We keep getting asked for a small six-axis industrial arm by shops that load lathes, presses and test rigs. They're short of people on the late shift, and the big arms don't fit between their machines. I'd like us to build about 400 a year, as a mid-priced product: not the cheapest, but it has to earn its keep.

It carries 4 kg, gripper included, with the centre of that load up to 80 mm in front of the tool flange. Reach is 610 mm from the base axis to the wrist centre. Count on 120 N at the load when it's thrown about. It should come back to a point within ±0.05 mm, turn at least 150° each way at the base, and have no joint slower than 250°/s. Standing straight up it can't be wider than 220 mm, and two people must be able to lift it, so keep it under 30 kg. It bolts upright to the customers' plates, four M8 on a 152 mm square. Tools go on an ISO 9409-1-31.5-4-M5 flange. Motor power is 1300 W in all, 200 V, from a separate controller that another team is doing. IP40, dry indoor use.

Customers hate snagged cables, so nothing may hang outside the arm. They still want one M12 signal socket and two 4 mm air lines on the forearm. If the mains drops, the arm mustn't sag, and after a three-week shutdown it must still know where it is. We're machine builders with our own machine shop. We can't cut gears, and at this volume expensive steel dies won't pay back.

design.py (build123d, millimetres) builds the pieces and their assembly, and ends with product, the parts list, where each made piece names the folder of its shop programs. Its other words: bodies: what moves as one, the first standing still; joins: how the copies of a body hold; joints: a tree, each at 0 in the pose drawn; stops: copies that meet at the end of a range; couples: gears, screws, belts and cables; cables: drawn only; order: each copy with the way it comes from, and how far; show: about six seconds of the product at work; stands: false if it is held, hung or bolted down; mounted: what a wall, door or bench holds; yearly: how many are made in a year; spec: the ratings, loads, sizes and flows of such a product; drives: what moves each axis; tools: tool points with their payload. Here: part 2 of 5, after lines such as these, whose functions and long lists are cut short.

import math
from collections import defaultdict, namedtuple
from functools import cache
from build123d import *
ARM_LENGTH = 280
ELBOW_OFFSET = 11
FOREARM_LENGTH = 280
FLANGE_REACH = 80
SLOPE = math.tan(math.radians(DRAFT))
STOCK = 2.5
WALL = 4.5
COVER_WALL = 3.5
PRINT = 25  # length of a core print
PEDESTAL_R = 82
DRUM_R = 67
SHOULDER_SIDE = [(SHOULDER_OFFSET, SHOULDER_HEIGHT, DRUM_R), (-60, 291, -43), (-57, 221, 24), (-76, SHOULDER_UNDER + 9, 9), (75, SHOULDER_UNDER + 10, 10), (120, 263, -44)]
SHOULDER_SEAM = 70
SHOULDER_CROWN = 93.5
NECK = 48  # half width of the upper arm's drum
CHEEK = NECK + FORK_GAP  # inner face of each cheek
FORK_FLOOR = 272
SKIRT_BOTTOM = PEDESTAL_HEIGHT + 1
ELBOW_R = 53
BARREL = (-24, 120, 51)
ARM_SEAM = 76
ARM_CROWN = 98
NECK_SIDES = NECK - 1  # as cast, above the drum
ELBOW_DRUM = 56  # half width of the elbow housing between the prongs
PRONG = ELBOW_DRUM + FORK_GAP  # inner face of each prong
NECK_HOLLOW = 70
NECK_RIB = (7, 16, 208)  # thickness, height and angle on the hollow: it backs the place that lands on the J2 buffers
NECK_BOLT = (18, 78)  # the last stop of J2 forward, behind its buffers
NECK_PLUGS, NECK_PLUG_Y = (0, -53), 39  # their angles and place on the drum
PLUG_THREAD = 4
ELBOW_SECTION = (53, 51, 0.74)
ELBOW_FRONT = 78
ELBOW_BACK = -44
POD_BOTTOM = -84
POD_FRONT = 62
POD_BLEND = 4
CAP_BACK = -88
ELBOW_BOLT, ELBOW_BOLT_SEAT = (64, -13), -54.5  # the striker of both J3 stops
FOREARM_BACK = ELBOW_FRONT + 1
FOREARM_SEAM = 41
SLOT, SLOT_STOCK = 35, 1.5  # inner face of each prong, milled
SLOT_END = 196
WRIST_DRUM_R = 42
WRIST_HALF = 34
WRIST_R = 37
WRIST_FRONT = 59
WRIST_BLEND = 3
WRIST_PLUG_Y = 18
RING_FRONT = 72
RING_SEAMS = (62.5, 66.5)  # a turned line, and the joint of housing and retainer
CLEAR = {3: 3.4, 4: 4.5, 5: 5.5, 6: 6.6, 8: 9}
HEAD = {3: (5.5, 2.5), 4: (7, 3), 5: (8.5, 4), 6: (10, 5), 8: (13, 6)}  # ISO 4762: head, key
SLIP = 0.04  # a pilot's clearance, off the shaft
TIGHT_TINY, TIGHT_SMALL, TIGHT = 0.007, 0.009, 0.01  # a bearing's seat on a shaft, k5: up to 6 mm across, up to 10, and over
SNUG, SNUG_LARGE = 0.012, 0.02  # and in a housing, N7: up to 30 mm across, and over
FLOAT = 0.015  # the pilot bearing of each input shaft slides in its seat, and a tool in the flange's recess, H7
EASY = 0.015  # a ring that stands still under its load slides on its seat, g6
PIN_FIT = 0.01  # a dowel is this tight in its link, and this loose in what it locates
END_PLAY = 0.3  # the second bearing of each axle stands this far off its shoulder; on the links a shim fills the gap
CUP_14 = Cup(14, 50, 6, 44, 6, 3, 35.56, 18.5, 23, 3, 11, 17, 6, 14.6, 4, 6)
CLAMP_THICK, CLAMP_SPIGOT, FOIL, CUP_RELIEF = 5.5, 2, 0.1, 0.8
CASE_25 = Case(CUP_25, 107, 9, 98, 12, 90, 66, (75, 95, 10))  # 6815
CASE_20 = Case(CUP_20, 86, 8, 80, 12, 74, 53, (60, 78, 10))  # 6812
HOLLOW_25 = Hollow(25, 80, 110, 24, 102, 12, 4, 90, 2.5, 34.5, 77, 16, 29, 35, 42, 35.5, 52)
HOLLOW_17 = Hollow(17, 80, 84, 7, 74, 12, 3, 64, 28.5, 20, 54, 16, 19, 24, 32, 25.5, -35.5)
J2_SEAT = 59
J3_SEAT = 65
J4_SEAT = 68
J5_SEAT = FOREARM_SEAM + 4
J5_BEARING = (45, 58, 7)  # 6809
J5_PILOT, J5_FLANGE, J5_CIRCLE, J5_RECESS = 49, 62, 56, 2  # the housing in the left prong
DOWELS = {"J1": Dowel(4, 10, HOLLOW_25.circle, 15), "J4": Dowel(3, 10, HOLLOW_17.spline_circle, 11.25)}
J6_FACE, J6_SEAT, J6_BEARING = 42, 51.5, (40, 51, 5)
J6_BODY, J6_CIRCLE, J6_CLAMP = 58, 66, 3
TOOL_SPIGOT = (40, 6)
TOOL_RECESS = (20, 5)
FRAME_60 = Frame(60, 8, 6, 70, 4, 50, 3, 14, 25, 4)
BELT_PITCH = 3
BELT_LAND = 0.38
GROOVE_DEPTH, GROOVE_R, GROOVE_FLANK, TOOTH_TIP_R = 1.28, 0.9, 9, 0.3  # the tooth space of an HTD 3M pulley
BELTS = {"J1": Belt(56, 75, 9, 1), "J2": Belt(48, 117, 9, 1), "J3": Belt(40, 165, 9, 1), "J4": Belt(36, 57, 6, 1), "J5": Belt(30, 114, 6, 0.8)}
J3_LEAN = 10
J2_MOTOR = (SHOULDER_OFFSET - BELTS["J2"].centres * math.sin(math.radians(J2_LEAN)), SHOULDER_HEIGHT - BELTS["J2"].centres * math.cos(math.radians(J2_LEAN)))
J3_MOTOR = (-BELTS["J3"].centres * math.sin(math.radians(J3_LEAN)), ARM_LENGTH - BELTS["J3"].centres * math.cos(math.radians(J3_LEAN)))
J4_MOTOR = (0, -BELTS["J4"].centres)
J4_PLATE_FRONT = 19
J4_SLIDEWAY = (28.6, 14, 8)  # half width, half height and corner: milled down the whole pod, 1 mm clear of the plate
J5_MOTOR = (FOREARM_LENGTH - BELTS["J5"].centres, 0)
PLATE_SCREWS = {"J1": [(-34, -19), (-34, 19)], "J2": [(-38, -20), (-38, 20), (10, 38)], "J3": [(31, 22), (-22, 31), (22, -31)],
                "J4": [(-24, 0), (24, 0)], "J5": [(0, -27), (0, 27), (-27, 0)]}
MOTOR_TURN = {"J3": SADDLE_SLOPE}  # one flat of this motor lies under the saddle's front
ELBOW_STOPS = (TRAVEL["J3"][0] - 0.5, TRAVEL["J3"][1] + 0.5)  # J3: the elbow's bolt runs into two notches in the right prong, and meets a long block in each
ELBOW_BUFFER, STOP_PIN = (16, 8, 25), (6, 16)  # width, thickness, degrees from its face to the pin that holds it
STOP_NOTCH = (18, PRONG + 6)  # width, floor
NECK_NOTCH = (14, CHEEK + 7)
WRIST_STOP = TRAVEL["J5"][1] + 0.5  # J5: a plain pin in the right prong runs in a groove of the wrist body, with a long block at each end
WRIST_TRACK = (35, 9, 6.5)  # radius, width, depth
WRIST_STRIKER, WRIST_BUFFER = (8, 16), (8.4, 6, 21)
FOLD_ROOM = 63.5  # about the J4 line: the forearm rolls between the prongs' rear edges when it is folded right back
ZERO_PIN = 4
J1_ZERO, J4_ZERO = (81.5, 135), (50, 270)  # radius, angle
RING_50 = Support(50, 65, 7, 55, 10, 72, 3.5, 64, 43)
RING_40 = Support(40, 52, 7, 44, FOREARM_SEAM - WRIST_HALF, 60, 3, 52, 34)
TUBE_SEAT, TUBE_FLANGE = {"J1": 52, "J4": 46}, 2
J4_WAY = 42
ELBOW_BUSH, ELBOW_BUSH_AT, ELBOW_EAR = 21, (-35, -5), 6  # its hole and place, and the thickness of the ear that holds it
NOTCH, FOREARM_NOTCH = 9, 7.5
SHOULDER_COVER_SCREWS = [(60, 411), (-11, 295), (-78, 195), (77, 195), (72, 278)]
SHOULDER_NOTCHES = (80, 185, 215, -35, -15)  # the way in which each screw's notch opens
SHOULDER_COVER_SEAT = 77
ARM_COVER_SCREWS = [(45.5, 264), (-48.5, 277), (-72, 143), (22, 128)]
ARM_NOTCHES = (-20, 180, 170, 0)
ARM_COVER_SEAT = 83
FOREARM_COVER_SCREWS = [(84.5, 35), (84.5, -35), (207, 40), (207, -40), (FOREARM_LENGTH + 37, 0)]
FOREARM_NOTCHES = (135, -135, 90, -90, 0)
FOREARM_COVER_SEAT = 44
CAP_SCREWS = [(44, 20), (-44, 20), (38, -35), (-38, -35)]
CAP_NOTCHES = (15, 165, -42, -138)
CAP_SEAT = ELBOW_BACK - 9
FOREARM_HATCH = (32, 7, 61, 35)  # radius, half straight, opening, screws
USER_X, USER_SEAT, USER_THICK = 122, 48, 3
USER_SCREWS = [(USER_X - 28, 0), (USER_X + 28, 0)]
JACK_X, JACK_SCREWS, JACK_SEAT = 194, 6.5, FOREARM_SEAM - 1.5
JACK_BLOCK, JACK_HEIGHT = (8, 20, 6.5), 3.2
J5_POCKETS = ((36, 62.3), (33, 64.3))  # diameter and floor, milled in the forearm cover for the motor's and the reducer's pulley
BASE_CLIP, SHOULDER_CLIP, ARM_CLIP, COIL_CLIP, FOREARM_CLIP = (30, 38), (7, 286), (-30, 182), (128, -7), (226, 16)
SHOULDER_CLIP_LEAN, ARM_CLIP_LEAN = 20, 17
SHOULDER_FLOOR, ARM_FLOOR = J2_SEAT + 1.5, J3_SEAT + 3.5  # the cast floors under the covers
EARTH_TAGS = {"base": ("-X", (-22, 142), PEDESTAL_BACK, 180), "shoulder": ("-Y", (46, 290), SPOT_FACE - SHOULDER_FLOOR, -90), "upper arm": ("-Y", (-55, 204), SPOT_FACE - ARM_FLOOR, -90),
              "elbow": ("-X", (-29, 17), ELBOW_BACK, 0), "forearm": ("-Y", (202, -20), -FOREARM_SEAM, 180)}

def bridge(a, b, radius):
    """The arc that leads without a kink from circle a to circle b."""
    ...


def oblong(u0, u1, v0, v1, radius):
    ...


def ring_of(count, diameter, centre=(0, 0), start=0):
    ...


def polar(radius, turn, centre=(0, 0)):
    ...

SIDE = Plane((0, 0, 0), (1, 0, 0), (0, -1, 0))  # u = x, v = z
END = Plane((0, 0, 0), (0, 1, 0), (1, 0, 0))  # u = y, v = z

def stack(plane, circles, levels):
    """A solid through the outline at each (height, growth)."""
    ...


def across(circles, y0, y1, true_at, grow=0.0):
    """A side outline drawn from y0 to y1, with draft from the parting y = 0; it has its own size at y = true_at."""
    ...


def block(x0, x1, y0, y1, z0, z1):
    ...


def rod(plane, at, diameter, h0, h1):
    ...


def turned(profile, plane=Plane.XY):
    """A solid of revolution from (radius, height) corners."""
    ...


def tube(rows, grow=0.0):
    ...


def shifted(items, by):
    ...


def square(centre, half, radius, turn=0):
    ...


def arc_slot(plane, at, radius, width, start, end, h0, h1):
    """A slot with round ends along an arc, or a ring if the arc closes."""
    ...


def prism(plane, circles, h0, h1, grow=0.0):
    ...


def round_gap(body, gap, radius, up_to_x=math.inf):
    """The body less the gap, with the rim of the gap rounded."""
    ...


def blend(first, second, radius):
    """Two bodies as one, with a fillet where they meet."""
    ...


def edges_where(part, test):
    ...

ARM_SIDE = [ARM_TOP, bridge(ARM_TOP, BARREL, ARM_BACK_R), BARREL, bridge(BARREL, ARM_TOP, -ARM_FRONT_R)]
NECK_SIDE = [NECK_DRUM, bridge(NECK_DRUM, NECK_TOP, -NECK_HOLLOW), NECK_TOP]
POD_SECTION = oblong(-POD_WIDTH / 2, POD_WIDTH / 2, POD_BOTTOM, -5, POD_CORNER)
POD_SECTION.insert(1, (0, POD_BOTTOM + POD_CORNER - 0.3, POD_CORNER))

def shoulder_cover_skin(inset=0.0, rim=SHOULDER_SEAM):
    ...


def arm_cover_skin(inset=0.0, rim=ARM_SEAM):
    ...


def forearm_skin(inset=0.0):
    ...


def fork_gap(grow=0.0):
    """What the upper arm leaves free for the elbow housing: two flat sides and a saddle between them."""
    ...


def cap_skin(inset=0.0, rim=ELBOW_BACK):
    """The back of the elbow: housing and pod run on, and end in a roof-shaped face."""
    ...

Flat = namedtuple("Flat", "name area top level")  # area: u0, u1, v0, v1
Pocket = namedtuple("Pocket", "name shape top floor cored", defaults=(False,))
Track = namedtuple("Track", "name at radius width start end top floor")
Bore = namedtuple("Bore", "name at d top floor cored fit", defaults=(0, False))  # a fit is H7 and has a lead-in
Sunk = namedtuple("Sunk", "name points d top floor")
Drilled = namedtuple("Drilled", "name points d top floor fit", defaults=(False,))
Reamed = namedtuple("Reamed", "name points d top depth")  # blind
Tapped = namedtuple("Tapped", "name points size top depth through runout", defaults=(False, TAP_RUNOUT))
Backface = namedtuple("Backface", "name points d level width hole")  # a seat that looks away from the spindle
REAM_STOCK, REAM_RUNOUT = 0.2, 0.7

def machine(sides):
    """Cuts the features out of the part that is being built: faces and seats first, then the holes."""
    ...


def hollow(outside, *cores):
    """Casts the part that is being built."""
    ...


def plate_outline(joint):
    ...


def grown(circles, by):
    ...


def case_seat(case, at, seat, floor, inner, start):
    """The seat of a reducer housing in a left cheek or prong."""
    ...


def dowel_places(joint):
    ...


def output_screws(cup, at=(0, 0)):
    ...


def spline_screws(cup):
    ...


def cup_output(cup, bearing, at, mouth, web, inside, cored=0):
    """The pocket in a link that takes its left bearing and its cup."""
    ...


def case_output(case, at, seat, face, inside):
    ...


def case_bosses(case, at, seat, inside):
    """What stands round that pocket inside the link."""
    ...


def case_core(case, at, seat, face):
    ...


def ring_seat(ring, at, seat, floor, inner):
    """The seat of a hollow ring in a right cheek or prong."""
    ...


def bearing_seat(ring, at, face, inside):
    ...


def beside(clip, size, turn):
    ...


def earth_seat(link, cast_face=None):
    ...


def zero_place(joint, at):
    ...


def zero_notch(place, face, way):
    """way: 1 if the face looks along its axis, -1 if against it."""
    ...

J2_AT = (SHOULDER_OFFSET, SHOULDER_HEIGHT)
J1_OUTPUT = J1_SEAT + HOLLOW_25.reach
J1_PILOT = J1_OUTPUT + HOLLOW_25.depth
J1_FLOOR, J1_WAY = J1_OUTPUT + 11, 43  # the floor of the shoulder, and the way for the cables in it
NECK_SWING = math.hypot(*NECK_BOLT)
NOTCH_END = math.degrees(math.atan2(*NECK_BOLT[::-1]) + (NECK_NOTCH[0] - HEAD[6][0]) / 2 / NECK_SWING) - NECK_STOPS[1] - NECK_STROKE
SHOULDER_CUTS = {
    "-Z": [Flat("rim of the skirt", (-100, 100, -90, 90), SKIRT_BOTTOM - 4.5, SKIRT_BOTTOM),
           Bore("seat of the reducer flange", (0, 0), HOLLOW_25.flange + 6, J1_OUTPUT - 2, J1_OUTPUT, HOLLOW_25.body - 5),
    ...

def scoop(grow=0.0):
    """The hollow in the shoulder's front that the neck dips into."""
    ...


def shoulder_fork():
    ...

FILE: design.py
@cache
def shoulder_core():
    far = SHOULDER_SEAM + PRINT
    with BuildPart() as rooms:
        add(across(SHOULDER_SIDE, -SHOULDER_FLOOR, CHEEK, SHOULDER_SEAM, -WALL - 0.5))
        add(block(-120, 150, -99, 99, J1_FLOOR, FORK_FLOOR - WALL), mode=Mode.INTERSECT)
        add(scoop(WALL), mode=Mode.SUBTRACT)
        add([across(SHOULDER_SIDE, way * SHOULDER_FLOOR, way * far, SHOULDER_SEAM, -WALL) for way in (-1, 1)])
        add([rod(SIDE, at, 10.5, way * (CHEEK + 6), way * (far + 1)) for at in SHOULDER_COVER_SCREWS for way in (-1, 1)], mode=Mode.SUBTRACT)
        add(rod(SIDE, polar(NECK_SWING, NOTCH_END, J2_AT), NECK_NOTCH[0] + 8, CHEEK - 5, NECK_NOTCH[1] + 4), mode=Mode.SUBTRACT)
        add(prism(SIDE, square(J2_MOTOR, 31.5, 9), 1 - CHEEK, -SHOULDER_FLOOR - 1))
        add(rod(SIDE, J2_AT, CASE_25.pilot - 5, -CHEEK, -SHOULDER_FLOOR - 1))
        add(rod(SIDE, J2_AT, RING_50.pilot - 5, CHEEK, SHOULDER_FLOOR + 1))
        seat, pilot = HOLLOW_25.flange / 2 + 1.5, HOLLOW_25.body / 2 - STOCK
        add(turned([(0, SKIRT_BOTTOM - PRINT), (PEDESTAL_R - 6, SKIRT_BOTTOM - PRINT), (PEDESTAL_R - 6, J1_OUTPUT - 2.5), (PEDESTAL_R - 9, J1_OUTPUT - 0.5), (seat + 5, J1_OUTPUT + 3.5), (seat, J1_OUTPUT - 2),
                    (pilot, J1_OUTPUT - 2), (pilot, J1_PILOT - 1.7), (J1_WAY / 2, J1_PILOT - 1.7), (J1_WAY / 2, J1_FLOOR + 5), (0, J1_FLOOR + 5)]))
    return rooms.part


@cache
def make_shoulder():
    with BuildPart() as shoulder:
        hollow(shoulder_fork(), shoulder_core())
        machine(SHOULDER_CUTS)
    return shoulder.part


# ======== Side covers

def notches(screws, ways, radius, length=7):
    return [[(u, v, radius), (u + length * math.cos(math.radians(way)), v + length * math.sin(math.radians(way)), radius)] for (u, v), way in zip(screws, ways)]


def cover_cuts(screws, ways, seam, seat, top, area, way=1, width=NOTCH):
    """way: 1 for a left cover, -1 for its mirror image."""
    inner, outer = ("-Y", "+Y")[::way]
    return {inner: [Flat("rim", area, way * (seam - 2), way * seam), Drilled("screw holes", screws, CLEAR[3], way * seam, way * (seat + 0.5))],
            outer: [Pocket("notch for a screw", notch, way * top, way * seat) for notch in notches(screws, ways, width / 2)]}


def shoulder_cover_cuts(way):
    return cover_cuts(SHOULDER_COVER_SCREWS, SHOULDER_NOTCHES, SHOULDER_SEAM, SHOULDER_COVER_SEAT, SHOULDER_CROWN, (-95, 125, 180, 425), way)


def arm_cover_cuts(way):
    return cover_cuts(ARM_COVER_SCREWS, ARM_NOTCHES, ARM_SEAM, ARM_COVER_SEAT, ARM_CROWN, (-85, 60, 60, 340), way)


J5_AT = (FOREARM_LENGTH, 0)
FOREARM_COVER_CUTS = cover_cuts(FOREARM_COVER_SCREWS, FOREARM_NOTCHES, FOREARM_SEAM, FOREARM_COVER_SEAT, 65, (70, 330, -55, 55), width=FOREARM_NOTCH)
FOREARM_COVER_CUTS["-Y"] += [Bore("room for a pulley", at, diameter, floor - 3, floor) for at, (diameter, floor) in zip((J5_MOTOR, J5_AT), J5_POCKETS)]
FOREARM_COVER_CUTS["-Y"] += [Bore("room for the J5 housing", J5_AT, J5_FLANGE + 1, FOREARM_SEAM, J5_SEAT + J5_RECESS + 1, J5_FLANGE - 4)]


def bosses(screws, ways, rim, top, radius):
    return [stack(SIDE, boss, [(-rim, 0), (-top, (top - rim) * SLOPE * 2)]) for boss in notches(screws, ways, radius, 12)]


@cache
def shoulder_cover_blank():
    rim = SHOULDER_SEAM - 2
    with BuildPart() as room:
        add(shoulder_cover_skin(COVER_WALL, rim - 1))
        add(bosses(SHOULDER_COVER_SCREWS, SHOULDER_NOTCHES, rim - 2, SHOULDER_CROWN, 6), mode=Mode.SUBTRACT)
    return shoulder_cover_skin(0, rim), room.part


@cache
def make_shoulder_cover_left():
    with BuildPart() as cover:
        hollow(*shoulder_cover_blank())
        machine(shoulder_cover_cuts(1))
    return cover.part


def make_shoulder_cover_right():
    return mirror(make_shoulder_cover_left(), Plane.XZ)


@cache
def arm_cover_blank():
    rim = ARM_SEAM - 2
    with BuildPart() as room:
        add(arm_cover_skin(COVER_WALL, rim - 1))
        add(bosses(ARM_COVER_SCREWS, ARM_NOTCHES, rim - 2, ARM_SEAM + 5, 4.3), mode=Mode.SUBTRACT)
        add(bosses(ARM_COVER_SCREWS, ARM_NOTCHES, ARM_SEAM + 4.5, ARM_CROWN, 7), mode=Mode.SUBTRACT)
    return arm_cover_skin(0, rim), room.part


@cache
def make_arm_cover_left():
    with BuildPart() as cover:
        hollow(*arm_cover_blank())
        machine(arm_cover_cuts(1))
    return cover.part


def make_arm_cover_right():
    return mirror(make_arm_cover_left(), Plane.XZ)


@cache
def forearm_cover_blank():
    rim = FOREARM_SEAM - 2
    ahead = lambda x, y0: across(oblong(x, 400, -80, 80, 5), y0, 80, FOREARM_SEAM)
    with BuildPart() as room:
        add(forearm_skin(COVER_WALL + 0.3))
        add(ahead(FOREARM_BACK + COVER_WALL + 0.5, rim - 1), mode=Mode.INTERSECT)
        add(bosses(FOREARM_COVER_SCREWS, FOREARM_NOTCHES, rim - 2, 69, 6.2), mode=Mode.SUBTRACT)
        add([stack(SIDE, [(*at, diameter / 2 - 2)], [(1.8 - floor, 0), (-floor - 4, 1)]) for at, (diameter, floor) in zip((J5_MOTOR, J5_AT), J5_POCKETS)], mode=Mode.SUBTRACT)
    with BuildPart() as cover:
        add(forearm_skin())
        add(ahead(FOREARM_BACK, rim), mode=Mode.INTERSECT)
    return cover.part, room.part


@cache
def make_forearm_cover():
    with BuildPart() as cover:
        hollow(*forearm_cover_blank())
        machine(FOREARM_COVER_CUTS)
    return cover.part


# ======== Upper arm

J3_AT = (0, ARM_LENGTH)
J2_WEB_BACK = 17
PLUG_PLANES = [Plane((u, NECK_PLUG_Y, v), (0, 1, 0), (u, 0, v)) for turn in NECK_PLUGS for u, v in ring_of(1, 2 * DRUM_R, start=turn)]
ARM_FACE = (-90, 65, 60, 345)
BOLT_SWING = math.dist(ELBOW_BOLT, (0, -ELBOW_OFFSET))
BOLT_TURN = math.degrees(math.asin((ELBOW_BOLT[1] + ELBOW_OFFSET) / BOLT_SWING))
BUFFER_TURNS = [BOLT_TURN - end - math.copysign(math.degrees(math.asin(HEAD[6][0] / 2 / BOLT_SWING)), end) for end in ELBOW_STOPS]
PIN_TURNS = [turn - math.copysign(ELBOW_BUFFER[2], end) for turn, end in zip(BUFFER_TURNS, ELBOW_STOPS)]
PIN_TIP = STOP_NOTCH[1] - ELBOW_BUFFER[1]
STOP_PINS = [polar(BOLT_SWING, turn, J3_AT) for turn in PIN_TURNS]
ARM_CUTS = {
    "+Y": [Flat("cover face", ARM_FACE, ARM_SEAM + STOCK, ARM_SEAM),
           Flat("gate land", (-25, 25, -DRUM_R - 25, -DRUM_R - 0.3), NECK, -12),
           Bore("side of the drum", (0, 0), 2 * DRUM_R, NECK + 2, NECK, CASE_25.pilot - 2),
           *case_seat(CASE_20, J3_AT, J3_SEAT, ARM_FLOOR, PRONG, 15 - J3_LEAN),
           Pocket("seat of the motor plate", grown(shifted(plate_outline("J3"), J3_MOTOR), 1), ARM_FLOOR, J3_SEAT),
           *case_output(CASE_25, (0, 0), J2_SEAT, NECK, J2_WEB_BACK),
           Tapped("motor plate screws", shifted(PLATE_SCREWS["J3"], J3_MOTOR), 4, J3_SEAT, J3_SEAT - PRONG, True),
           Tapped("cover screws", ARM_COVER_SCREWS, 3, ARM_SEAM, 7)],
    "-Y": [Flat("cover face", ARM_FACE, -ARM_SEAM - STOCK, -ARM_SEAM),
           *ring_seat(RING_50, J3_AT, ELBOW_DRUM + RING_50.length, ARM_FLOOR, PRONG),
           Bore("side of the drum", (0, 0), 2 * DRUM_R, -NECK - 2, -NECK, RING_50.outside - 10),
           *bearing_seat(RING_50, (0, 0), NECK, NECK - 11),
           Sunk("seat of the stop bolt", [NECK_BOLT], 16, -NECK - 1.5, -NECK),
           Tapped("stop bolt", [NECK_BOLT], 6, -NECK, 12),
           Drilled("J3 stop pins", STOP_PINS, STOP_PIN[0] - 2 * PIN_FIT, -PIN_TIP - STOP_PIN[1], 0.5 - STOP_NOTCH[1], True),
           Drilled("zero hole of J2", zero_place("J2", (0, 0)), ZERO_PIN, -NECK, WALL + 2 - NECK, True),
           Drilled("zero hole of J3", zero_place("J3", J3_AT), ZERO_PIN, -ARM_FLOOR, 0.5 - PRONG, True),
           Tapped("cable clip", [beside(ARM_CLIP, 17, -ARM_CLIP_LEAN)], 4, -ARM_FLOOR, 6.3), *earth_seat("upper arm", -ARM_FLOOR),
           Tapped("cover screws", ARM_COVER_SCREWS, 3, -ARM_SEAM, 7)]}


@cache
def upper_arm_outside():
    face = ARM_SEAM + STOCK
    with BuildPart() as neck:
        add(across(NECK_SIDE, -NECK_SIDES, NECK_SIDES, NECK))
        fillet(edges_where(neck, lambda b: b.size.Y < 0.01 and abs(b.min.Y) > 1), 2)
        add(across([(0, 0, DRUM_R - 2.2)], -NECK - 2, NECK + 2, NECK))
    barrel = across(ARM_SIDE, -face, face, ARM_SEAM)
    with BuildPart() as body:
        add(barrel)
        add(neck.part)
        on_barrel = [e for e in body.edges() if abs((e @ 0.5).Y) < NECK + 1 and (e @ 0.5).Z < BARREL[1] and barrel.shells()[0].distance_to(e @ 0.5) < 0.002]
        fillet([e for e in on_barrel if all(seam.distance_to(e @ 0.5) > 0.002 for seam in barrel.edges())], 3)
        add(across([(*NECK_BOLT, 7.5)], -NECK - 1.5, -NECK + 16, NECK))
    return body.part


@cache
def upper_arm_fork():
    width, floor = STOP_NOTCH
    folded = Pos(0, 0, ARM_LENGTH) * Rot(0, ELBOW_STOPS[0], 0) * Pos(0, 0, ELBOW_OFFSET)
    with BuildPart() as fork:
        add(round_gap(upper_arm_outside(), fork_gap(), 4))
        add(folded * turned([(0, 66), (PRONG - 2, 66), (FOLD_ROOM, 78), (FOLD_ROOM, 110), (0, 110)], END), mode=Mode.SUBTRACT)
        rear, front = PIN_TURNS
        add([arc_slot(SIDE, J3_AT, BOLT_SWING, width, *turns, PRONG - 1, floor) for turns in ((rear - 58, rear), (front, front + 60))], mode=Mode.SUBTRACT)
        add(arc_slot(SIDE, J3_AT, BOLT_SWING + 8, width, rear - 58, rear - 24, PRONG - 1, floor), mode=Mode.SUBTRACT)
    return fork.part

@cache
def upper_arm_cores():
    """The rooms inside, and the pocket for the reducer."""
    far, inner = ARM_SEAM + PRINT, NECK_SIDES - WALL
    with BuildPart() as rooms:
        add(across(NECK_SIDE, -inner, inner, NECK, -WALL - 0.5))
        add(case_bosses(CASE_25, (0, 0), J2_SEAT, J2_WEB_BACK), mode=Mode.SUBTRACT)
        add(rod(SIDE, (0, 0), RING_50.outside + 12, NECK - 11, inner + 1), mode=Mode.SUBTRACT)
        add(rod(SIDE, NECK_BOLT, 14, NECK - 18, inner + 1), mode=Mode.SUBTRACT)
        thick, height, turn = NECK_RIB
        add(prism(SIDE, [(*polar(NECK_HOLLOW + r, turn, NECK_SIDE[1]), thick / 2) for r in (0, height - thick / 2)], -NECK, NECK), mode=Mode.SUBTRACT)
        add(across([BARREL], -ARM_FLOOR, PRONG, ARM_SEAM, -WALL - 0.3))
        add(fork_gap(WALL), mode=Mode.SUBTRACT)
        add([across(ARM_SIDE, way * ARM_FLOOR, way * far, ARM_SEAM, -WALL) for way in (-1, 1)])
        add([rod(SIDE, at, 9, way * (PRONG + 5), way * (far + 1)) for at in ARM_COVER_SCREWS for way in (-1, 1)], mode=Mode.SUBTRACT)
        add([rod(SIDE, at, 14, PRONG, PIN_TIP + STOP_PIN[1]) for at in STOP_PINS], mode=Mode.SUBTRACT)
        add(prism(SIDE, square(J3_MOTOR, 31.5, 9, MOTOR_TURN["J3"]), 1 - PRONG, -ARM_FLOOR - 1))
        add(rod(SIDE, J3_AT, CASE_20.pilot - 5, -PRONG, -ARM_FLOOR - 1))
        add(rod(SIDE, J3_AT, RING_50.pilot - 5, PRONG, ARM_FLOOR + 1))
        add(across([(0, 0, RING_50.outside / 2 - 5)], -NECK - PRINT, 12 - NECK, 0))
    return rooms.part, case_core(CASE_25, (0, 0), J2_SEAT, NECK)


@cache
def make_upper_arm():
    with BuildPart() as arm:
        hollow(upper_arm_fork(), *upper_arm_cores())
        machine(ARM_CUTS)
        add([rod(plug, (0, 0), PLUG_THREAD, -WALL - 2, 2) for plug in PLUG_PLANES], mode=Mode.SUBTRACT)
    return arm.part


# ======== Elbow housing and its cap

ELBOW_AT = (0, -ELBOW_OFFSET)
J3_WEB_BACK = 27
J4_WALL = J4_SEAT - 10
J4_POSTS = shifted(PLATE_SCREWS["J4"], J4_MOTOR)
ELBOW_CUTS = {
    "-X": [Flat("cap face", (-62, 62, POD_BOTTOM - 8, 58), ELBOW_BACK - 4, ELBOW_BACK),
           Pocket("slideway and seat of the motor plate", shifted(oblong(-J4_SLIDEWAY[0], J4_SLIDEWAY[0], -J4_SLIDEWAY[1], *J4_SLIDEWAY[1:]), J4_MOTOR), ELBOW_BACK, J4_PLATE_FRONT, True),
           Bore("seat of the cable bush", ELBOW_BUSH_AT, ELBOW_BUSH, ELBOW_BACK, ELBOW_BACK + ELBOW_EAR + 0.5),
           Tapped("cap screws", CAP_SCREWS, 3, ELBOW_BACK, 7), *earth_seat("elbow")],
    "+X": [Flat("front face", (-60, 60, -58, 58), ELBOW_FRONT + 4, ELBOW_FRONT),
           Bore("seat of the reducer flange", (0, 0), HOLLOW_17.flange + 1, ELBOW_FRONT, J4_SEAT, HOLLOW_17.body - 5),
           Bore("reducer bore", (0, 0), HOLLOW_17.body, J4_SEAT, J4_WALL - 0.5, HOLLOW_17.body - 5, True),
           Tapped("reducer screws", ring_of(12, HOLLOW_17.circle), 3, J4_SEAT, J4_SEAT - J4_WALL, True), zero_notch(J4_ZERO, ELBOW_FRONT, 1)],
    "+Y": [Bore("side of the drum", ELBOW_AT, 2 * ELBOW_R, ELBOW_DRUM + 2, ELBOW_DRUM, CASE_20.pilot - 2), *case_output(CASE_20, ELBOW_AT, J3_SEAT, ELBOW_DRUM, J3_WEB_BACK)],
    "-Y": [Bore("side of the drum", ELBOW_AT, 2 * ELBOW_R, -ELBOW_DRUM - 2, -ELBOW_DRUM, RING_50.outside - 10),
           *bearing_seat(RING_50, ELBOW_AT, ELBOW_DRUM, ELBOW_DRUM - 11),
           Reamed("zero hole", zero_place("J3", ELBOW_AT), ZERO_PIN, -ELBOW_DRUM, 5),
           Sunk("seat of the stop bolt", [ELBOW_BOLT], 16, ELBOW_BOLT_SEAT - 1.5, ELBOW_BOLT_SEAT),
           Tapped("stop bolt", [ELBOW_BOLT], 6, ELBOW_BOLT_SEAT, 12)]}
ELBOW_JIG = {"-X": [Tapped("motor plate screws", J4_POSTS, 3, J4_PLATE_FRONT, 8)]}
CAP_CUTS = {"+X": [Flat("rim", (-60, 60, POD_BOTTOM - 8, 58), ELBOW_BACK + 2, ELBOW_BACK), Drilled("screw holes", CAP_SCREWS, CLEAR[3], ELBOW_BACK, CAP_SEAT - 0.5)],
            "-X": [Pocket("notch for a screw", notch, CAP_BACK, CAP_SEAT) for notch in notches(CAP_SCREWS, CAP_NOTCHES, NOTCH / 2)]}


@cache
def elbow_outside():
    back, front = ELBOW_BACK - STOCK, ELBOW_FRONT + STOCK
    with BuildPart() as pod:
        add(prism(END, POD_SECTION, back - 5, POD_FRONT))
        fillet(pod.faces().sort_by(Axis.X)[-1].edges(), 8)
        add(across(oblong(-99, POD_FRONT - 0.7, -120, 50, 5), -40, 40, 24), mode=Mode.INTERSECT)
    with BuildPart() as body:
        add(blend(tube([(x, *ELBOW_SECTION) for x in (back - 15, front + 5)]), pod.part, POD_BLEND))
        add(across([(*ELBOW_AT, ELBOW_R - 1.5)], -ELBOW_DRUM - 2, ELBOW_DRUM + 2, ELBOW_DRUM))
        add(across([(*ELBOW_BOLT, 7.5)], ELBOW_BOLT_SEAT - 1.5, ELBOW_BOLT_SEAT + 8, -ELBOW_BOLT_SEAT))
        add(turned([(0, 44), (17, 44), (11, 52), (0, 52.3)], Plane((40, 0, 0))))  # boss on the crown
        add(across(oblong(back, front, -120, 90, 5), -70, 70, ELBOW_DRUM), mode=Mode.INTERSECT)
    return body.part


@cache
def elbow_cores():
    back = ELBOW_BACK - PRINT
    with BuildPart() as rooms:
        add(tube([(x, *ELBOW_SECTION) for x in (back - 5, J4_WALL)], -WALL))
        add(prism(END, POD_SECTION, back - 5, POD_FRONT - 6, -WALL))
        add(across(oblong(back, 99, -120, 90, 5), -70, 70, 0), mode=Mode.INTERSECT)
        add(case_bosses(CASE_20, ELBOW_AT, J3_SEAT, J3_WEB_BACK), mode=Mode.SUBTRACT)
        add(rod(END, (0, 0), HOLLOW_17.body + 3, J4_SEAT - HOLLOW_17.depth - 1.5, J4_WALL - 1))
        add(rod(SIDE, ELBOW_AT, RING_50.outside + 12, ELBOW_DRUM - 11, 60), mode=Mode.SUBTRACT)
        add([rod(END, at, 10, back - 6, ELBOW_BACK + 13) for at in CAP_SCREWS], mode=Mode.SUBTRACT)
        y, z = ELBOW_BUSH_AT
        add(prism(END, [(y, z, ELBOW_BUSH / 2 + 4), (*EARTH_TAGS["elbow"][1], 6), (-52, 20, 3), (-52, -20, 3)], back - 6, ELBOW_BACK + ELBOW_EAR), mode=Mode.SUBTRACT)
        add([prism(END, [(y, z, 4), (y * 1.3, z, 5)], J4_PLATE_FRONT - 2, J4_PLATE_FRONT + 14) for y, z in J4_POSTS], mode=Mode.SUBTRACT)
        add(across([(*ELBOW_AT, RING_50.outside / 2 - 5)], -ELBOW_DRUM - PRINT, -ELBOW_DRUM / 2, 0))
        add(turned([(0, J4_WALL - 1), (HOLLOW_17.body / 2 - STOCK, J4_WALL - 1), (HOLLOW_17.body / 2 - STOCK, J4_SEAT + 2), (40, J4_SEAT + 2), (40, ELBOW_FRONT + PRINT), (0, ELBOW_FRONT + PRINT + 3)], END))
    return rooms.part, case_core(CASE_20, ELBOW_AT, J3_SEAT, ELBOW_DRUM)


@cache
def make_elbow_housing():
    with BuildPart() as elbow:
        hollow(elbow_outside(), *elbow_cores())
        machine(ELBOW_CUTS)
        machine(ELBOW_JIG)
    return elbow.part


@cache
def elbow_cap_blank():
    rim = ELBOW_BACK + 2
    with BuildPart() as room:
        add(cap_skin(COVER_WALL, rim + 1))
        add([stack(END, boss, [(rim + 2, 0), (CAP_BACK, 1.2)]) for boss in notches(CAP_SCREWS, CAP_NOTCHES, 6.8, 12)], mode=Mode.SUBTRACT)
    return cap_skin(0, rim), room.part


@cache
def make_elbow_cap():
    with BuildPart() as cap:
        hollow(*elbow_cap_blank())
        machine(CAP_CUTS)
    return cap.part


# ======== Forearm

J4_OUTPUT = J4_SEAT + HOLLOW_17.reach
J4_SCREW_SEAT = J4_OUTPUT + 6
J4_SCREWS = ring_of(HOLLOW_17.spline_screws, HOLLOW_17.spline_circle)
USER_ENDS = [(USER_X - 17, 0, 17), (USER_X + 17, 0, 17)]
USER_OVAL = [USER_ENDS[0], bridge(*USER_ENDS, 45), USER_ENDS[1], bridge(*USER_ENDS[::-1], 45)]
HATCH_OUTLINE = [(0, -FOREARM_HATCH[1], FOREARM_HATCH[0]), (0, FOREARM_HATCH[1], FOREARM_HATCH[0])]
HATCH_SCREWS = [(0, -FOREARM_HATCH[3]), (0, FOREARM_HATCH[3])]
JACK_HOLES = [(JACK_X, -JACK_SCREWS), (JACK_X, JACK_SCREWS)]
COIL_SCREW = beside(COIL_CLIP, 14, 0)
WRIST_STRIKER_AT = polar(WRIST_TRACK[0], 180, J5_AT)
SLOT_OUTLINE = [(SLOT_END + 0.5 + SLOT, 0, SLOT), (FOREARM_LENGTH + 48, 0, SLOT)]
FOREARM_FACE = (65, 335, -58, 58)
PRONG_AS_CAST = FOREARM_SEAM - SLOT + SLOT_STOCK
FOREARM_CUTS = {
    "+Y": [Flat("cover face", FOREARM_FACE, FOREARM_SEAM + 2, FOREARM_SEAM),
           Bore("reducer bore", J5_AT, J5_PILOT, FOREARM_SEAM, SLOT - SLOT_STOCK - 0.5, J5_PILOT - 5, True),
           Pocket("seat of the tension block", shifted(oblong(-JACK_BLOCK[0] / 2, JACK_BLOCK[0] / 2, -JACK_BLOCK[1] / 2 - 3, JACK_BLOCK[1] / 2 + 3, 2.9), (JACK_X, 0)), FOREARM_SEAM, JACK_SEAT),
           Tapped("reducer screws", ring_of(6, J5_CIRCLE, J5_AT, 30), 3, FOREARM_SEAM, PRONG_AS_CAST, True),
           Tapped("motor plate screws", shifted(PLATE_SCREWS["J5"], J5_MOTOR), 3, FOREARM_SEAM, 6.5),
           Tapped("tension block screws", JACK_HOLES, 3, JACK_SEAT, 6.5),
           Tapped("cover screws", FOREARM_COVER_SCREWS[:-1], 3, FOREARM_SEAM, 6.5),
           Tapped("screw in the prong", FOREARM_COVER_SCREWS[-1:], 3, FOREARM_SEAM, PRONG_AS_CAST, True)],
    "-Y": [Flat("cover face", FOREARM_FACE, -FOREARM_SEAM - 2, -FOREARM_SEAM),
           *ring_seat(RING_40, J5_AT, FOREARM_SEAM, FOREARM_SEAM, SLOT - SLOT_STOCK), *earth_seat("forearm"),
           Drilled("J5 stop pin", [WRIST_STRIKER_AT], WRIST_STRIKER[0] - 2 * PIN_FIT, -FOREARM_SEAM, SLOT_STOCK + 0.5 - SLOT, True),
           Drilled("zero hole", zero_place("J5", J5_AT), ZERO_PIN, -FOREARM_SEAM, SLOT_STOCK + 0.5 - SLOT, True),
           Tapped("cover screws", FOREARM_COVER_SCREWS[:-1], 3, -FOREARM_SEAM, 6.5),
           Tapped("clip of the coil", [COIL_SCREW], 3, -FOREARM_SEAM, PRONG_AS_CAST, True),
           Tapped("screws in the prong", [FOREARM_COVER_SCREWS[-1], beside(FOREARM_CLIP, 8, -90)], 3, -FOREARM_SEAM, PRONG_AS_CAST + 1, True)],
    "-X": [Flat("rear face", (-50, 50, -58, 58), FOREARM_BACK - 3.5, FOREARM_BACK),
           Bore("pilot of the circular spline", (0, 0), HOLLOW_17.body, FOREARM_BACK, J4_OUTPUT, J4_WAY - 5, True),
           Bore("seat of the cable tube", (0, 0), TUBE_SEAT["J4"], J4_OUTPUT, J4_OUTPUT + TUBE_FLANGE, J4_WAY - 5),
           Bore("way for the cables", (0, 0), J4_WAY, J4_OUTPUT + TUBE_FLANGE, J4_SCREW_SEAT + 2, J4_WAY - 5),
           Backface("seat of the output screws", [(0, 0)], HOLLOW_17.spline_circle + 8, J4_SCREW_SEAT, 4, J4_WAY),
           Drilled("output screws", J4_SCREWS, CLEAR[3], J4_OUTPUT, J4_SCREW_SEAT + 0.5),
           Drilled("vent behind the dowel", dowel_places("J4"), DOWELS["J4"].d - REAM_STOCK, J4_OUTPUT, J4_SCREW_SEAT + 0.5),
           Reamed("dowel hole", dowel_places("J4"), DOWELS["J4"].d - PIN_FIT, J4_OUTPUT, DOWELS["J4"].length / 2), zero_notch(J4_ZERO, FOREARM_BACK, -1)],
    "+Z": [Pocket("slot between the prongs", SLOT_OUTLINE, 48, -48, True),
           Pocket("seat of the user plate", grown(USER_OVAL, 0.4), 52, USER_SEAT),
           Pocket("opening under the user plate", oblong(USER_X - 21, USER_X + 21, -11, 11, 9), USER_SEAT, USER_SEAT - 7),
           Tapped("user plate screws", USER_SCREWS, 3, USER_SEAT, 6, True)]}
FOREARM_JIG = {"+X": [Tapped("hatch screws", HATCH_SCREWS, 3, SLOT_END, 6, True)]}


def slot(grow=0.0, reach=70):
    return prism(Plane.XY, SLOT_OUTLINE, -reach, reach, grow)


@cache
def forearm_outside():
    with BuildPart() as body:
        add(forearm_skin())
        add(across(oblong(FOREARM_BACK - STOCK, 400, -80, 80, 5), -FOREARM_SEAM - 2, FOREARM_SEAM + 2, FOREARM_SEAM), mode=Mode.INTERSECT)
    return body.part


@cache
def forearm_fork():
    return round_gap(forearm_outside(), slot(-SLOT_STOCK), 4, FOREARM_LENGTH)


@cache
def forearm_core():
    far = FOREARM_SEAM + PRINT
    with BuildPart() as rooms:
        add(forearm_skin(WALL))
        add(block(FOREARM_BACK + 6, SLOT_END + 6, 1 - SLOT, SLOT - 1, -60, 60), mode=Mode.INTERSECT)
        add(slot(5), mode=Mode.SUBTRACT)
        add(prism(END, HATCH_OUTLINE, SLOT_END - 6, SLOT_END + 30, 5), mode=Mode.SUBTRACT)
        add(rod(END, (0, 0), HOLLOW_17.body + 10, FOREARM_BACK, J4_SCREW_SEAT + 1.5), mode=Mode.SUBTRACT)
        add(prism(Plane.XY, USER_OVAL, USER_SEAT - 6, 60, 4), mode=Mode.SUBTRACT)
        add([rod(SIDE, at, 10, way * (SLOT - 6), way * far) for at in FOREARM_COVER_SCREWS[:2] for way in (-1, 1)], mode=Mode.SUBTRACT)
        add(across(oblong(99, 186, -38, 38, 10), -far, 2 - SLOT, FOREARM_SEAM))
        add(prism(SIDE, [(*COIL_SCREW, 6), (COIL_SCREW[0] + 4, -45, 10)], SLOT - 1, far + 1), mode=Mode.SUBTRACT)  # the tongue for the coil's clip
        add(across(square(J5_MOTOR, 22, 5), SLOT - 2, far, FOREARM_SEAM))
        add(across(oblong(99, 126, -36, 36, 8), SLOT - 2, far, FOREARM_SEAM))
        add(rod(END, (0, 0), FOREARM_HATCH[2], SLOT_END - 12, SLOT_END))
        pilot, way = HOLLOW_17.body / 2 - STOCK, J4_WAY / 2 - STOCK
        add(turned([(0, FOREARM_BACK - PRINT - 3), (pilot, FOREARM_BACK - PRINT), (pilot, J4_OUTPUT - 2), (way, J4_OUTPUT - 2), (way, 100), (0, 100)], END))
        add(prism(END, HATCH_OUTLINE, SLOT_END, FOREARM_LENGTH, 0.8))
        add(across([(*J5_AT, J5_PILOT / 2 - 2)], 0, far, SLOT))
        add(across([(*J5_AT, RING_40.pilot / 2 - 2)], -far, 0, SLOT))
    return rooms.part


@cache
def make_forearm():
    with BuildPart() as forearm:
        hollow(forearm_fork(), forearm_core())
        machine(FOREARM_CUTS)
        machine(FOREARM_JIG)
    return forearm.part


# ======== Wrist body

WRIST_INSIDE = 21.5
WRIST_FACE = (-48, WRIST_FRONT - 2.5, -48, 48)
J5_SHOULDER = WRIST_HALF - J5_BEARING[2]
J5_WEB = J5_SEAT - CUP_14.reach - FOIL
PAD_TURN = 180 - WRIST_STOP - math.degrees(math.asin(WRIST_STRIKER[0] / 2 / WRIST_TRACK[0]))
TRACK_END = PAD_TURN - WRIST_BUFFER[2]
WRIST_PLUG = Plane((0, WRIST_PLUG_Y, WRIST_DRUM_R))
RING_SCREWS = ring_of(8, J6_CIRCLE, start=22.5)
WRIST_CUTS = {
    "+Y": [Flat("left side", WRIST_FACE, WRIST_R, WRIST_HALF), *cup_output(CUP_14, J5_BEARING, (0, 0), WRIST_HALF, J5_WEB, WRIST_INSIDE)],
    "-Y": [Flat("right side", WRIST_FACE, -WRIST_R, -WRIST_HALF), *bearing_seat(RING_40, (0, 0), WRIST_HALF, WRIST_HALF - 10),
           Track("groove of the J5 stop", (0, 0), *WRIST_TRACK[:2], TRACK_END, 360 - TRACK_END, -WRIST_HALF, WRIST_TRACK[2] - WRIST_HALF),
           Reamed("zero hole", zero_place("J5", (0, 0)), ZERO_PIN, -WRIST_HALF, 5)],
    "+X": [Flat("front face", (-44, 44, -44, 44), WRIST_FRONT + 3, WRIST_FRONT),
           Bore("bore of the adapter", (0, 0), J6_BODY, WRIST_FRONT, J6_FACE - 6, J6_BODY - 5, True),
           Tapped("reducer screws", RING_SCREWS, 3, WRIST_FRONT, 8)]}


@cache
def wrist_outside():
    with BuildPart() as body:
        add(blend(across([(0, 0, WRIST_DRUM_R)], -WRIST_R - 6, WRIST_R + 6, WRIST_HALF), turned([(0, 0), (WRIST_R, 0), (WRIST_R, WRIST_FRONT), (0, WRIST_FRONT)], END), WRIST_BLEND))
        add(block(-60, 90, -WRIST_HALF - 2, WRIST_HALF + 2, -60, 60), mode=Mode.INTERSECT)
        add(turned([(0, 0), (WRIST_R - 2, 0), (WRIST_R, 16), (WRIST_R, WRIST_FRONT + 5), (0, WRIST_FRONT + 5)], END))
        add(across(oblong(-60, WRIST_FRONT + 2, -60, 60, 5), -40, 40, WRIST_R), mode=Mode.INTERSECT)
    return body.part


@cache
def wrist_cores():
    with BuildPart() as room:
        add(prism(SIDE, [(0, 0, WRIST_DRUM_R - 4), (20, 0, 24)], WRIST_HALF - 10, -WRIST_INSIDE))
        fillet(room.faces().filter_by(Axis.Y).edges(), 3)
        add(turned([(0, 15), (J6_BODY / 2 - STOCK, 15), (J6_BODY / 2 - STOCK, WRIST_FRONT + PRINT), (0, WRIST_FRONT + PRINT + 2)], END) - block(0, J6_FACE - 8, WRIST_INSIDE, 40, -40, 40) - block(0, J6_FACE - 8, -40, 10 - WRIST_HALF, -40, 40))
        add(across([(0, 0, RING_40.outside / 2 - 4.5)], -WRIST_HALF - PRINT, 12 - WRIST_HALF, 0))
    with BuildPart() as pocket:
        add(across([(0, 0, J5_BEARING[1] / 2 - 2)], J5_SHOULDER + 1.5, WRIST_HALF + PRINT, 0))
    return room.part, pocket.part


@cache
def make_wrist_body():
    with BuildPart() as wrist:
        hollow(wrist_outside(), *wrist_cores())
        machine(WRIST_CUTS)
        add(rod(WRIST_PLUG, (0, 0), PLUG_THREAD, -WALL - 2, 2), mode=Mode.SUBTRACT)
    return wrist.part



Round = namedtuple("Round", "outside inside edge groove", defaults=((), 0.3, None))
KEYS = {14: (5, 10, 3), 11: (4, 8, 2.5), 9: (3, 6, 1.8)}  # DIN 6885 A, by the shaft: width, length, depth in the shaft
KEY = KEYS[FRAME_60.shaft]
WAVE_KEY = 90  # a wave generator's keyway, from its first set screw
SHAFT_FLAT, HUB_FLAT = 0.5, 0.3  # on the motors' shafts, and on the input shafts
HUB_PRESS = 0.022  # s6 in H7, for the wave generators and the J5 pulley
BIG_BEARING, SMALL_BEARING, OPEN_BEARING, TINY_BEARING = (15, 24, 5), (8, 16, 5), (8, 16, 4), (4, 9, 4)  # 6802, 688, 618/8, 684
PILOT_BEARINGS = {"J2": (688, SMALL_BEARING), "J3": ("618-8", OPEN_BEARING)}  # the seat at J3 is as wide as the clamp ring's spigot, and ends well above it
LIP_SEAL, SMALL_SEAL, FLANGE_SEAL = (17, 26, 4), (8, 14, 3), (45, 52, 4)
SNAP_RING, SNAP_GROOVE = (39, 43.6, 1.5), 1.6  # SW 40
O_RINGS, CORD = {"J2": 82, "J3": 67, "J6": 55}, 1.5
CAP_THICK = 4


def contour(steps, edge, inward=False):
    """The corners (radius, z) of a stepped face, its outer edges chamfered."""
    way, points = -1 if inward else 1, []
    for k, (diameter, z0, z1) in enumerate(steps):
        r = diameter / 2
        for z, into, other in ((z0, 1, steps[k - 1] if k else None), (z1, -1, steps[k + 1] if k + 1 < len(steps) else None)):
            rise = way * (r - other[0] / 2) if other else 1e3
            size = min(edge, rise / 2.5, (z1 - z0) / 2.5)
            points += [(r - way * size, z), (r, z + into * size)][::into] if size > 0.15 else [(r, z)]
    return points


def turn_up(shape):
    """Revolves a turned piece in the part that is being built."""
    inside = contour(shape.inside, shape.edge, True) if shape.inside else [(0, shape.outside[0][1]), (0, shape.outside[-1][2])]
    add(turned(contour(shape.outside, shape.edge) + inside[::-1]))
    if shape.groove:
        diameter, z0, z1 = shape.groove
        add(turned([(diameter / 2, z0), (diameter, z0), (diameter, z1), (diameter / 2, z1)]), mode=Mode.SUBTRACT)


def o_ring_groove(bore, middle):
    return (bore - 2 * 0.77 * CORD, middle - 1, middle + 1)


def cup_floor(cup):
    return cup.boss_thick - cup.reach


def clamp_top(cup):
    return cup_floor(cup) + CLAMP_THICK


def wave_span(cup):
    """The ends of a wave generator with its hub."""
    return -0.3 - cup.hub_length, cup.width - 0.3


def screw_planes(radius, level):
    """The tips of two set screws at a right angle, z outward."""
    return [Plane((*polar(radius, turn), level), (0, 0, 1), (*polar(1, turn), 0)) for turn in (0, 90)]


def hub_planes(cup, flat=HUB_FLAT):
    return screw_planes(cup.shaft / 2 - flat, wave_span(cup)[0] + cup.hub_length / 2)


def screw_flat(planes, size):
    radius, _, level = planes[0].origin
    return Flat("flat for a set screw", (-8, 8, level - size / 2, level + size / 2), radius + HUB_FLAT, radius)


def clamp_ring(cup, pilot):
    """It holds the pilot bearing of the input shaft."""
    _, outside, width = pilot
    foot, seat = -cup.reach - CLAMP_SPIGOT, clamp_top(cup) - width - END_PLAY
    return Round([(cup.bore - EASY, foot, cup_floor(cup)), (cup.boss, cup_floor(cup), clamp_top(cup))], [(min(outside - 1.5, cup.bore - 3.5), foot, seat), (outside + FLOAT, seat, clamp_top(cup))])


def clamp_cuts(cup, thick=CLAMP_THICK):
    return {"+Z": [Drilled("output screws", output_screws(cup), CLEAR[cup.screw], cup_floor(cup) + thick, cup_floor(cup) - 0.5)]}


def case_top(case):
    return case.cup.width + case.thick


def pulley_foot(case):
    return case_top(case) + CAP_THICK + 1.5


def cap_bearing_foot(case):
    return case_top(case) + CAP_THICK - 1 - BIG_BEARING[2]


def flange_screws(case):
    return ring_of(case.screws, case.circle, start=15)


def key_places(case):
    """The diameter, the middle and the key's angle at the seats of wave generator and pulley."""
    return [(case.cup.shaft, wave_span(case.cup)[1] / 2 - 0.3, -WAVE_KEY), (FRAME_60.shaft, pulley_foot(case) + 6, 0)]


def keyway(shaft, level, turn):
    (width, length, depth), side = KEYS[shaft], math.copysign(1, turn)
    return Pocket("keyway", [(0, level + way * (length - width) / 2, width / 2) for way in (-1, 1)], side * shaft / 2, side * (shaft / 2 - depth))


def case_pieces(joint, case):
    """The turned pieces round a cup set of J2 or J3, each with its milled features."""
    cup, (bore, _, width), face, foot, pulley = case.cup, case.bearing, case_top(case), cap_bearing_foot(case), pulley_foot(case)
    top, nose, shoulder, collar = face + CAP_THICK, foot - LIP_SEAL[2], -cup.width - 1, wave_span(cup)[1]
    flat, (wave_key, pulley_key) = screw_flat(hub_planes(cup), cup.screw), key_places(case)
    _, pilot = PILOT_BEARINGS[joint]
    return {
        f"{joint} reducer housing": (
            Round([(bore - EASY, shoulder - width, shoulder), (bore + 5, shoulder, -cup.width), (case.pilot - SLIP, -cup.width, cup.width), (case.flange, cup.width, face)],
                  [(case.inside, shoulder - width, 0), (cup.outside, 0, face)], 0.5),
            {"+Z": [Drilled("housing screws", flange_screws(case), CLEAR[cup.screw], face, cup.width - 0.5), Tapped("circular spline screws", spline_screws(cup), cup.screw, 0, 1.8 * cup.screw, runout=2)]}),
        f"{joint} clamp ring": (clamp_ring(cup, pilot), clamp_cuts(cup)),
        f"{joint} bearing cap": (
            Round([(34, nose, face - 4.5), (cup.outside - SLIP, face - 4.5, face), (case.flange, face, top)], [(LIP_SEAL[1], nose, foot), (BIG_BEARING[1] - SNUG, foot, top - 1), (21, top - 1, top)],
                  0.4, o_ring_groove(cup.outside, face - 2.2)),
            {"+Z": [Drilled("housing screws", flange_screws(case), CLEAR[cup.screw], top, face - 0.3)]}),
        f"{joint} input shaft": (
            Round([(pilot[0] + TIGHT_SMALL, clamp_top(cup) - pilot[2], clamp_top(cup)), (cup.shaft + HUB_PRESS, clamp_top(cup), collar), (LIP_SEAL[0], collar, foot),
                   (BIG_BEARING[0] + TIGHT, foot, pulley), (FRAME_60.shaft, pulley, pulley + 12.5)], edge=0.4),
            {"+X": [flat, keyway(*pulley_key)], "+Y": [flat], "-Y": [keyway(*wave_key)]})}


def hollow_ring(ring):
    shoulder = END_PLAY - ring.length
    return Round([(ring.bore - EASY, -ring.length - ring.width, shoulder), (ring.bore + 3.5, shoulder, shoulder + 1), (ring.pilot - SLIP, shoulder + 1, 0), (ring.flange, 0, ring.thick)],
                 [(ring.inside, -ring.length - ring.width, ring.thick)], 0.6)


def hollow_ring_cuts(ring):
    return {"+Z": [Drilled("screw holes", ring_of(6, ring.circle), CLEAR[3], ring.thick, -0.5), Tapped("jacking threads", ring_of(2, ring.circle, start=30), 3, ring.thick, ring.thick, True)]}


@cache
def make_hollow_ring(ring):
    with BuildPart() as part:
        turn_up(hollow_ring(ring))
        machine(hollow_ring_cuts(ring))
    return part.part


def tip_diameter(belt):
    return round(belt.teeth * BELT_PITCH / math.pi - 2 * BELT_LAND, 2)

def tooth_space(belt, inset=0.0):
    """The way round a tooth space that opens toward +x: its corners, each with the radius that leads to it. Clockwise arcs are negative."""
    tip = tip_diameter(belt) / 2
    floor, along, across_ = Vector(tip - GROOVE_DEPTH + GROOVE_R, 0), Vector(*polar(1, GROOVE_FLANK)), Vector(*polar(1, GROOVE_FLANK + 90))
    crest, foot = tip - TOOTH_TIP_R + 0.01, floor + across_ * (GROOVE_R + TOOTH_TIP_R)  # the tip's arc runs out just over the turned face
    centre = foot + along * (math.sqrt(crest**2 - foot.dot(across_)**2) - foot.dot(along))
    hollow_r, tip_r = GROOVE_R - inset, TOOTH_TIP_R + inset
    side = [floor + across_ * hollow_r, centre - across_ * tip_r, centre * (1 + tip_r / crest)]
    points = [(p.X, -p.Y) for p in side[::-1]] + [(floor.X - hollow_r, 0)] + [(p.X, p.Y) for p in side]
    return list(zip(points, (None, tip_r, None, -hollow_r, -hollow_r, None, tip_r)))


def grooves(belt, z0, z1):
    """The tooth spaces of a pulley."""
    way = tooth_space(belt)
    way += [((tip_diameter(belt) / 2 + 2, 0), None), way[0]]
    with BuildLine(mode=Mode.PRIVATE) as edge:
        for (start, _), (end, radius) in zip(way, way[1:]):
            if radius:
                RadiusArc(start, end, -radius)
            else:
                Line(start, end)
    space = Solid.extrude(Pos(0, 0, z0) * Face(edge.wire()), (0, 0, z1 - z0))
    return [space.rotate(Axis.Z, 360 * k / belt.teeth) for k in range(belt.teeth)]


TURNED = case_pieces("J2", CASE_25) | case_pieces("J3", CASE_20)

# The J5 drive. The housing stands in the left prong and carries the wrist on its spigot; the cap's nose, with bearing and seal, stands inside the pulley.
# The pulley is steel like its shaft, so that its press fit holds when warm, and two set screws on flats drive it.
CUP_WAY = 37
J5_CAP_TOP = CUP_14.width + 2
J5_BEARING_FOOT = CUP_14.width + 0.5
J5_SEAL_FOOT = J5_BEARING_FOOT + OPEN_BEARING[2]
J5_NOSE = J5_SEAL_FOOT + SMALL_SEAL[2]
J5_TEETH = (J5_CAP_TOP + 0.5, J5_CAP_TOP + 1.5 + BELTS["J5"].width)
J5_HUB = (6.5, J5_NOSE + 0.5, J5_NOSE + 5)
J5_BOSS, BELL_SCREW = 16, 2
BELL_PLANES = screw_planes(J5_HUB[0] / 2 - HUB_FLAT, J5_TEETH[1] + 1.1)
J5_HOUSING_SCREWS = ring_of(6, J5_CIRCLE, start=30)
TURNED |= {
    "J5 reducer housing": (
        Round([(J5_BEARING[0] - EASY, J5_SHOULDER - J5_SEAT, WRIST_HALF - J5_SEAT), (J5_PILOT - SLIP, WRIST_HALF - J5_SEAT, FOREARM_SEAM - J5_SEAT), (J5_FLANGE, FOREARM_SEAM - J5_SEAT, J5_RECESS)],
              [(CUP_WAY, J5_SHOULDER - J5_SEAT, 0), (CUP_14.outside, 0, J5_RECESS)], 0.4),
        {"+Z": [Drilled("housing screws", J5_HOUSING_SCREWS, CLEAR[3], J5_RECESS, FOREARM_SEAM - J5_SEAT - 0.5), Tapped("circular spline screws", spline_screws(CUP_14), 3, 0, 5)]}),
    "J5 clamp ring": (clamp_ring(CUP_14, TINY_BEARING), clamp_cuts(CUP_14)),
    "J5 bearing cap": (
        Round([(CUP_14.outside + 4, J5_RECESS + 0.5, J5_CAP_TOP), (20, J5_CAP_TOP, J5_NOSE)],
              [(CUP_14.outside, J5_RECESS + 0.5, CUP_14.width), (CUP_WAY, CUP_14.width, J5_BEARING_FOOT), (OPEN_BEARING[1] - SNUG, J5_BEARING_FOOT, J5_SEAL_FOOT), (SMALL_SEAL[1], J5_SEAL_FOOT, J5_NOSE)]),
        {"-Z": [Sunk("room for the housing screws", J5_HOUSING_SCREWS, 6.5, J5_RECESS + 0.5, J5_CAP_TOP + 0.3), Drilled("circular spline screws", spline_screws(CUP_14), CLEAR[3], CUP_14.width, J5_CAP_TOP + 0.5)]}),
    "J5 input shaft": (
        Round([(TINY_BEARING[0] + TIGHT_TINY, clamp_top(CUP_14) - TINY_BEARING[2], clamp_top(CUP_14)), (5.2, clamp_top(CUP_14), wave_span(CUP_14)[0]), (CUP_14.shaft + HUB_PRESS, *wave_span(CUP_14)),
               (10, wave_span(CUP_14)[1], J5_BEARING_FOOT), (OPEN_BEARING[0] + TIGHT_SMALL, J5_BEARING_FOOT, J5_HUB[1]), (J5_HUB[0] + HUB_PRESS, *J5_HUB[1:])]),
        {side: [screw_flat(hub_planes(CUP_14), CUP_14.screw), screw_flat(BELL_PLANES, BELL_SCREW)] for side in ("+X", "+Y")}),
    "J5 bell pulley": (Round([(tip_diameter(BELTS["J5"]), *J5_TEETH), (J5_BOSS, J5_TEETH[1], J5_HUB[2])], [(21.5, J5_TEETH[0], J5_HUB[1]), J5_HUB]), {})}

# The J6 drive, along its axis from J5. The circular spline centres the adapter on the housing. The cup lies inside the tool flange, which turns in a crossed roller bearing.
J6_WEB = J6_SEAT + CUP_14.reach + FOIL
J6_SPLINE_BACK, J6_SPLIT = J6_SEAT - CUP_14.width, J6_SEAT - CUP_14.width / 2
J6_RACE = (RING_SEAMS[1] - 1 - J6_BEARING[2], RING_SEAMS[1] - 1)
J6_NIP = 0.15  # the outer ring slides into its seat, H7. The retainer's spigot lands on it this far before the seam shuts, and clamps it
J6_SNAP = J6_RACE[0] - END_PLAY - SNAP_RING[2]  # the snap ring bears on the rear wall of its groove, and a shim fills the gap to the inner ring
J6_SHOULDERS = (43, 47.5)  # beside the bearing's inner and outer ring
J6_SEAL_BACK = RING_FRONT - FLANGE_SEAL[2]
J6_SCREW_SEAT = J6_FACE + 1.8
FLANGE_BACK, FLANGE_STEP, RECESS_FLOOR = J6_RACE[0] - 3 * SNAP_GROOVE, FLANGE_REACH - TOOL_SPIGOT[1], FLANGE_REACH - TOOL_RECESS[1]
FLANGE_ROOM = 36.6
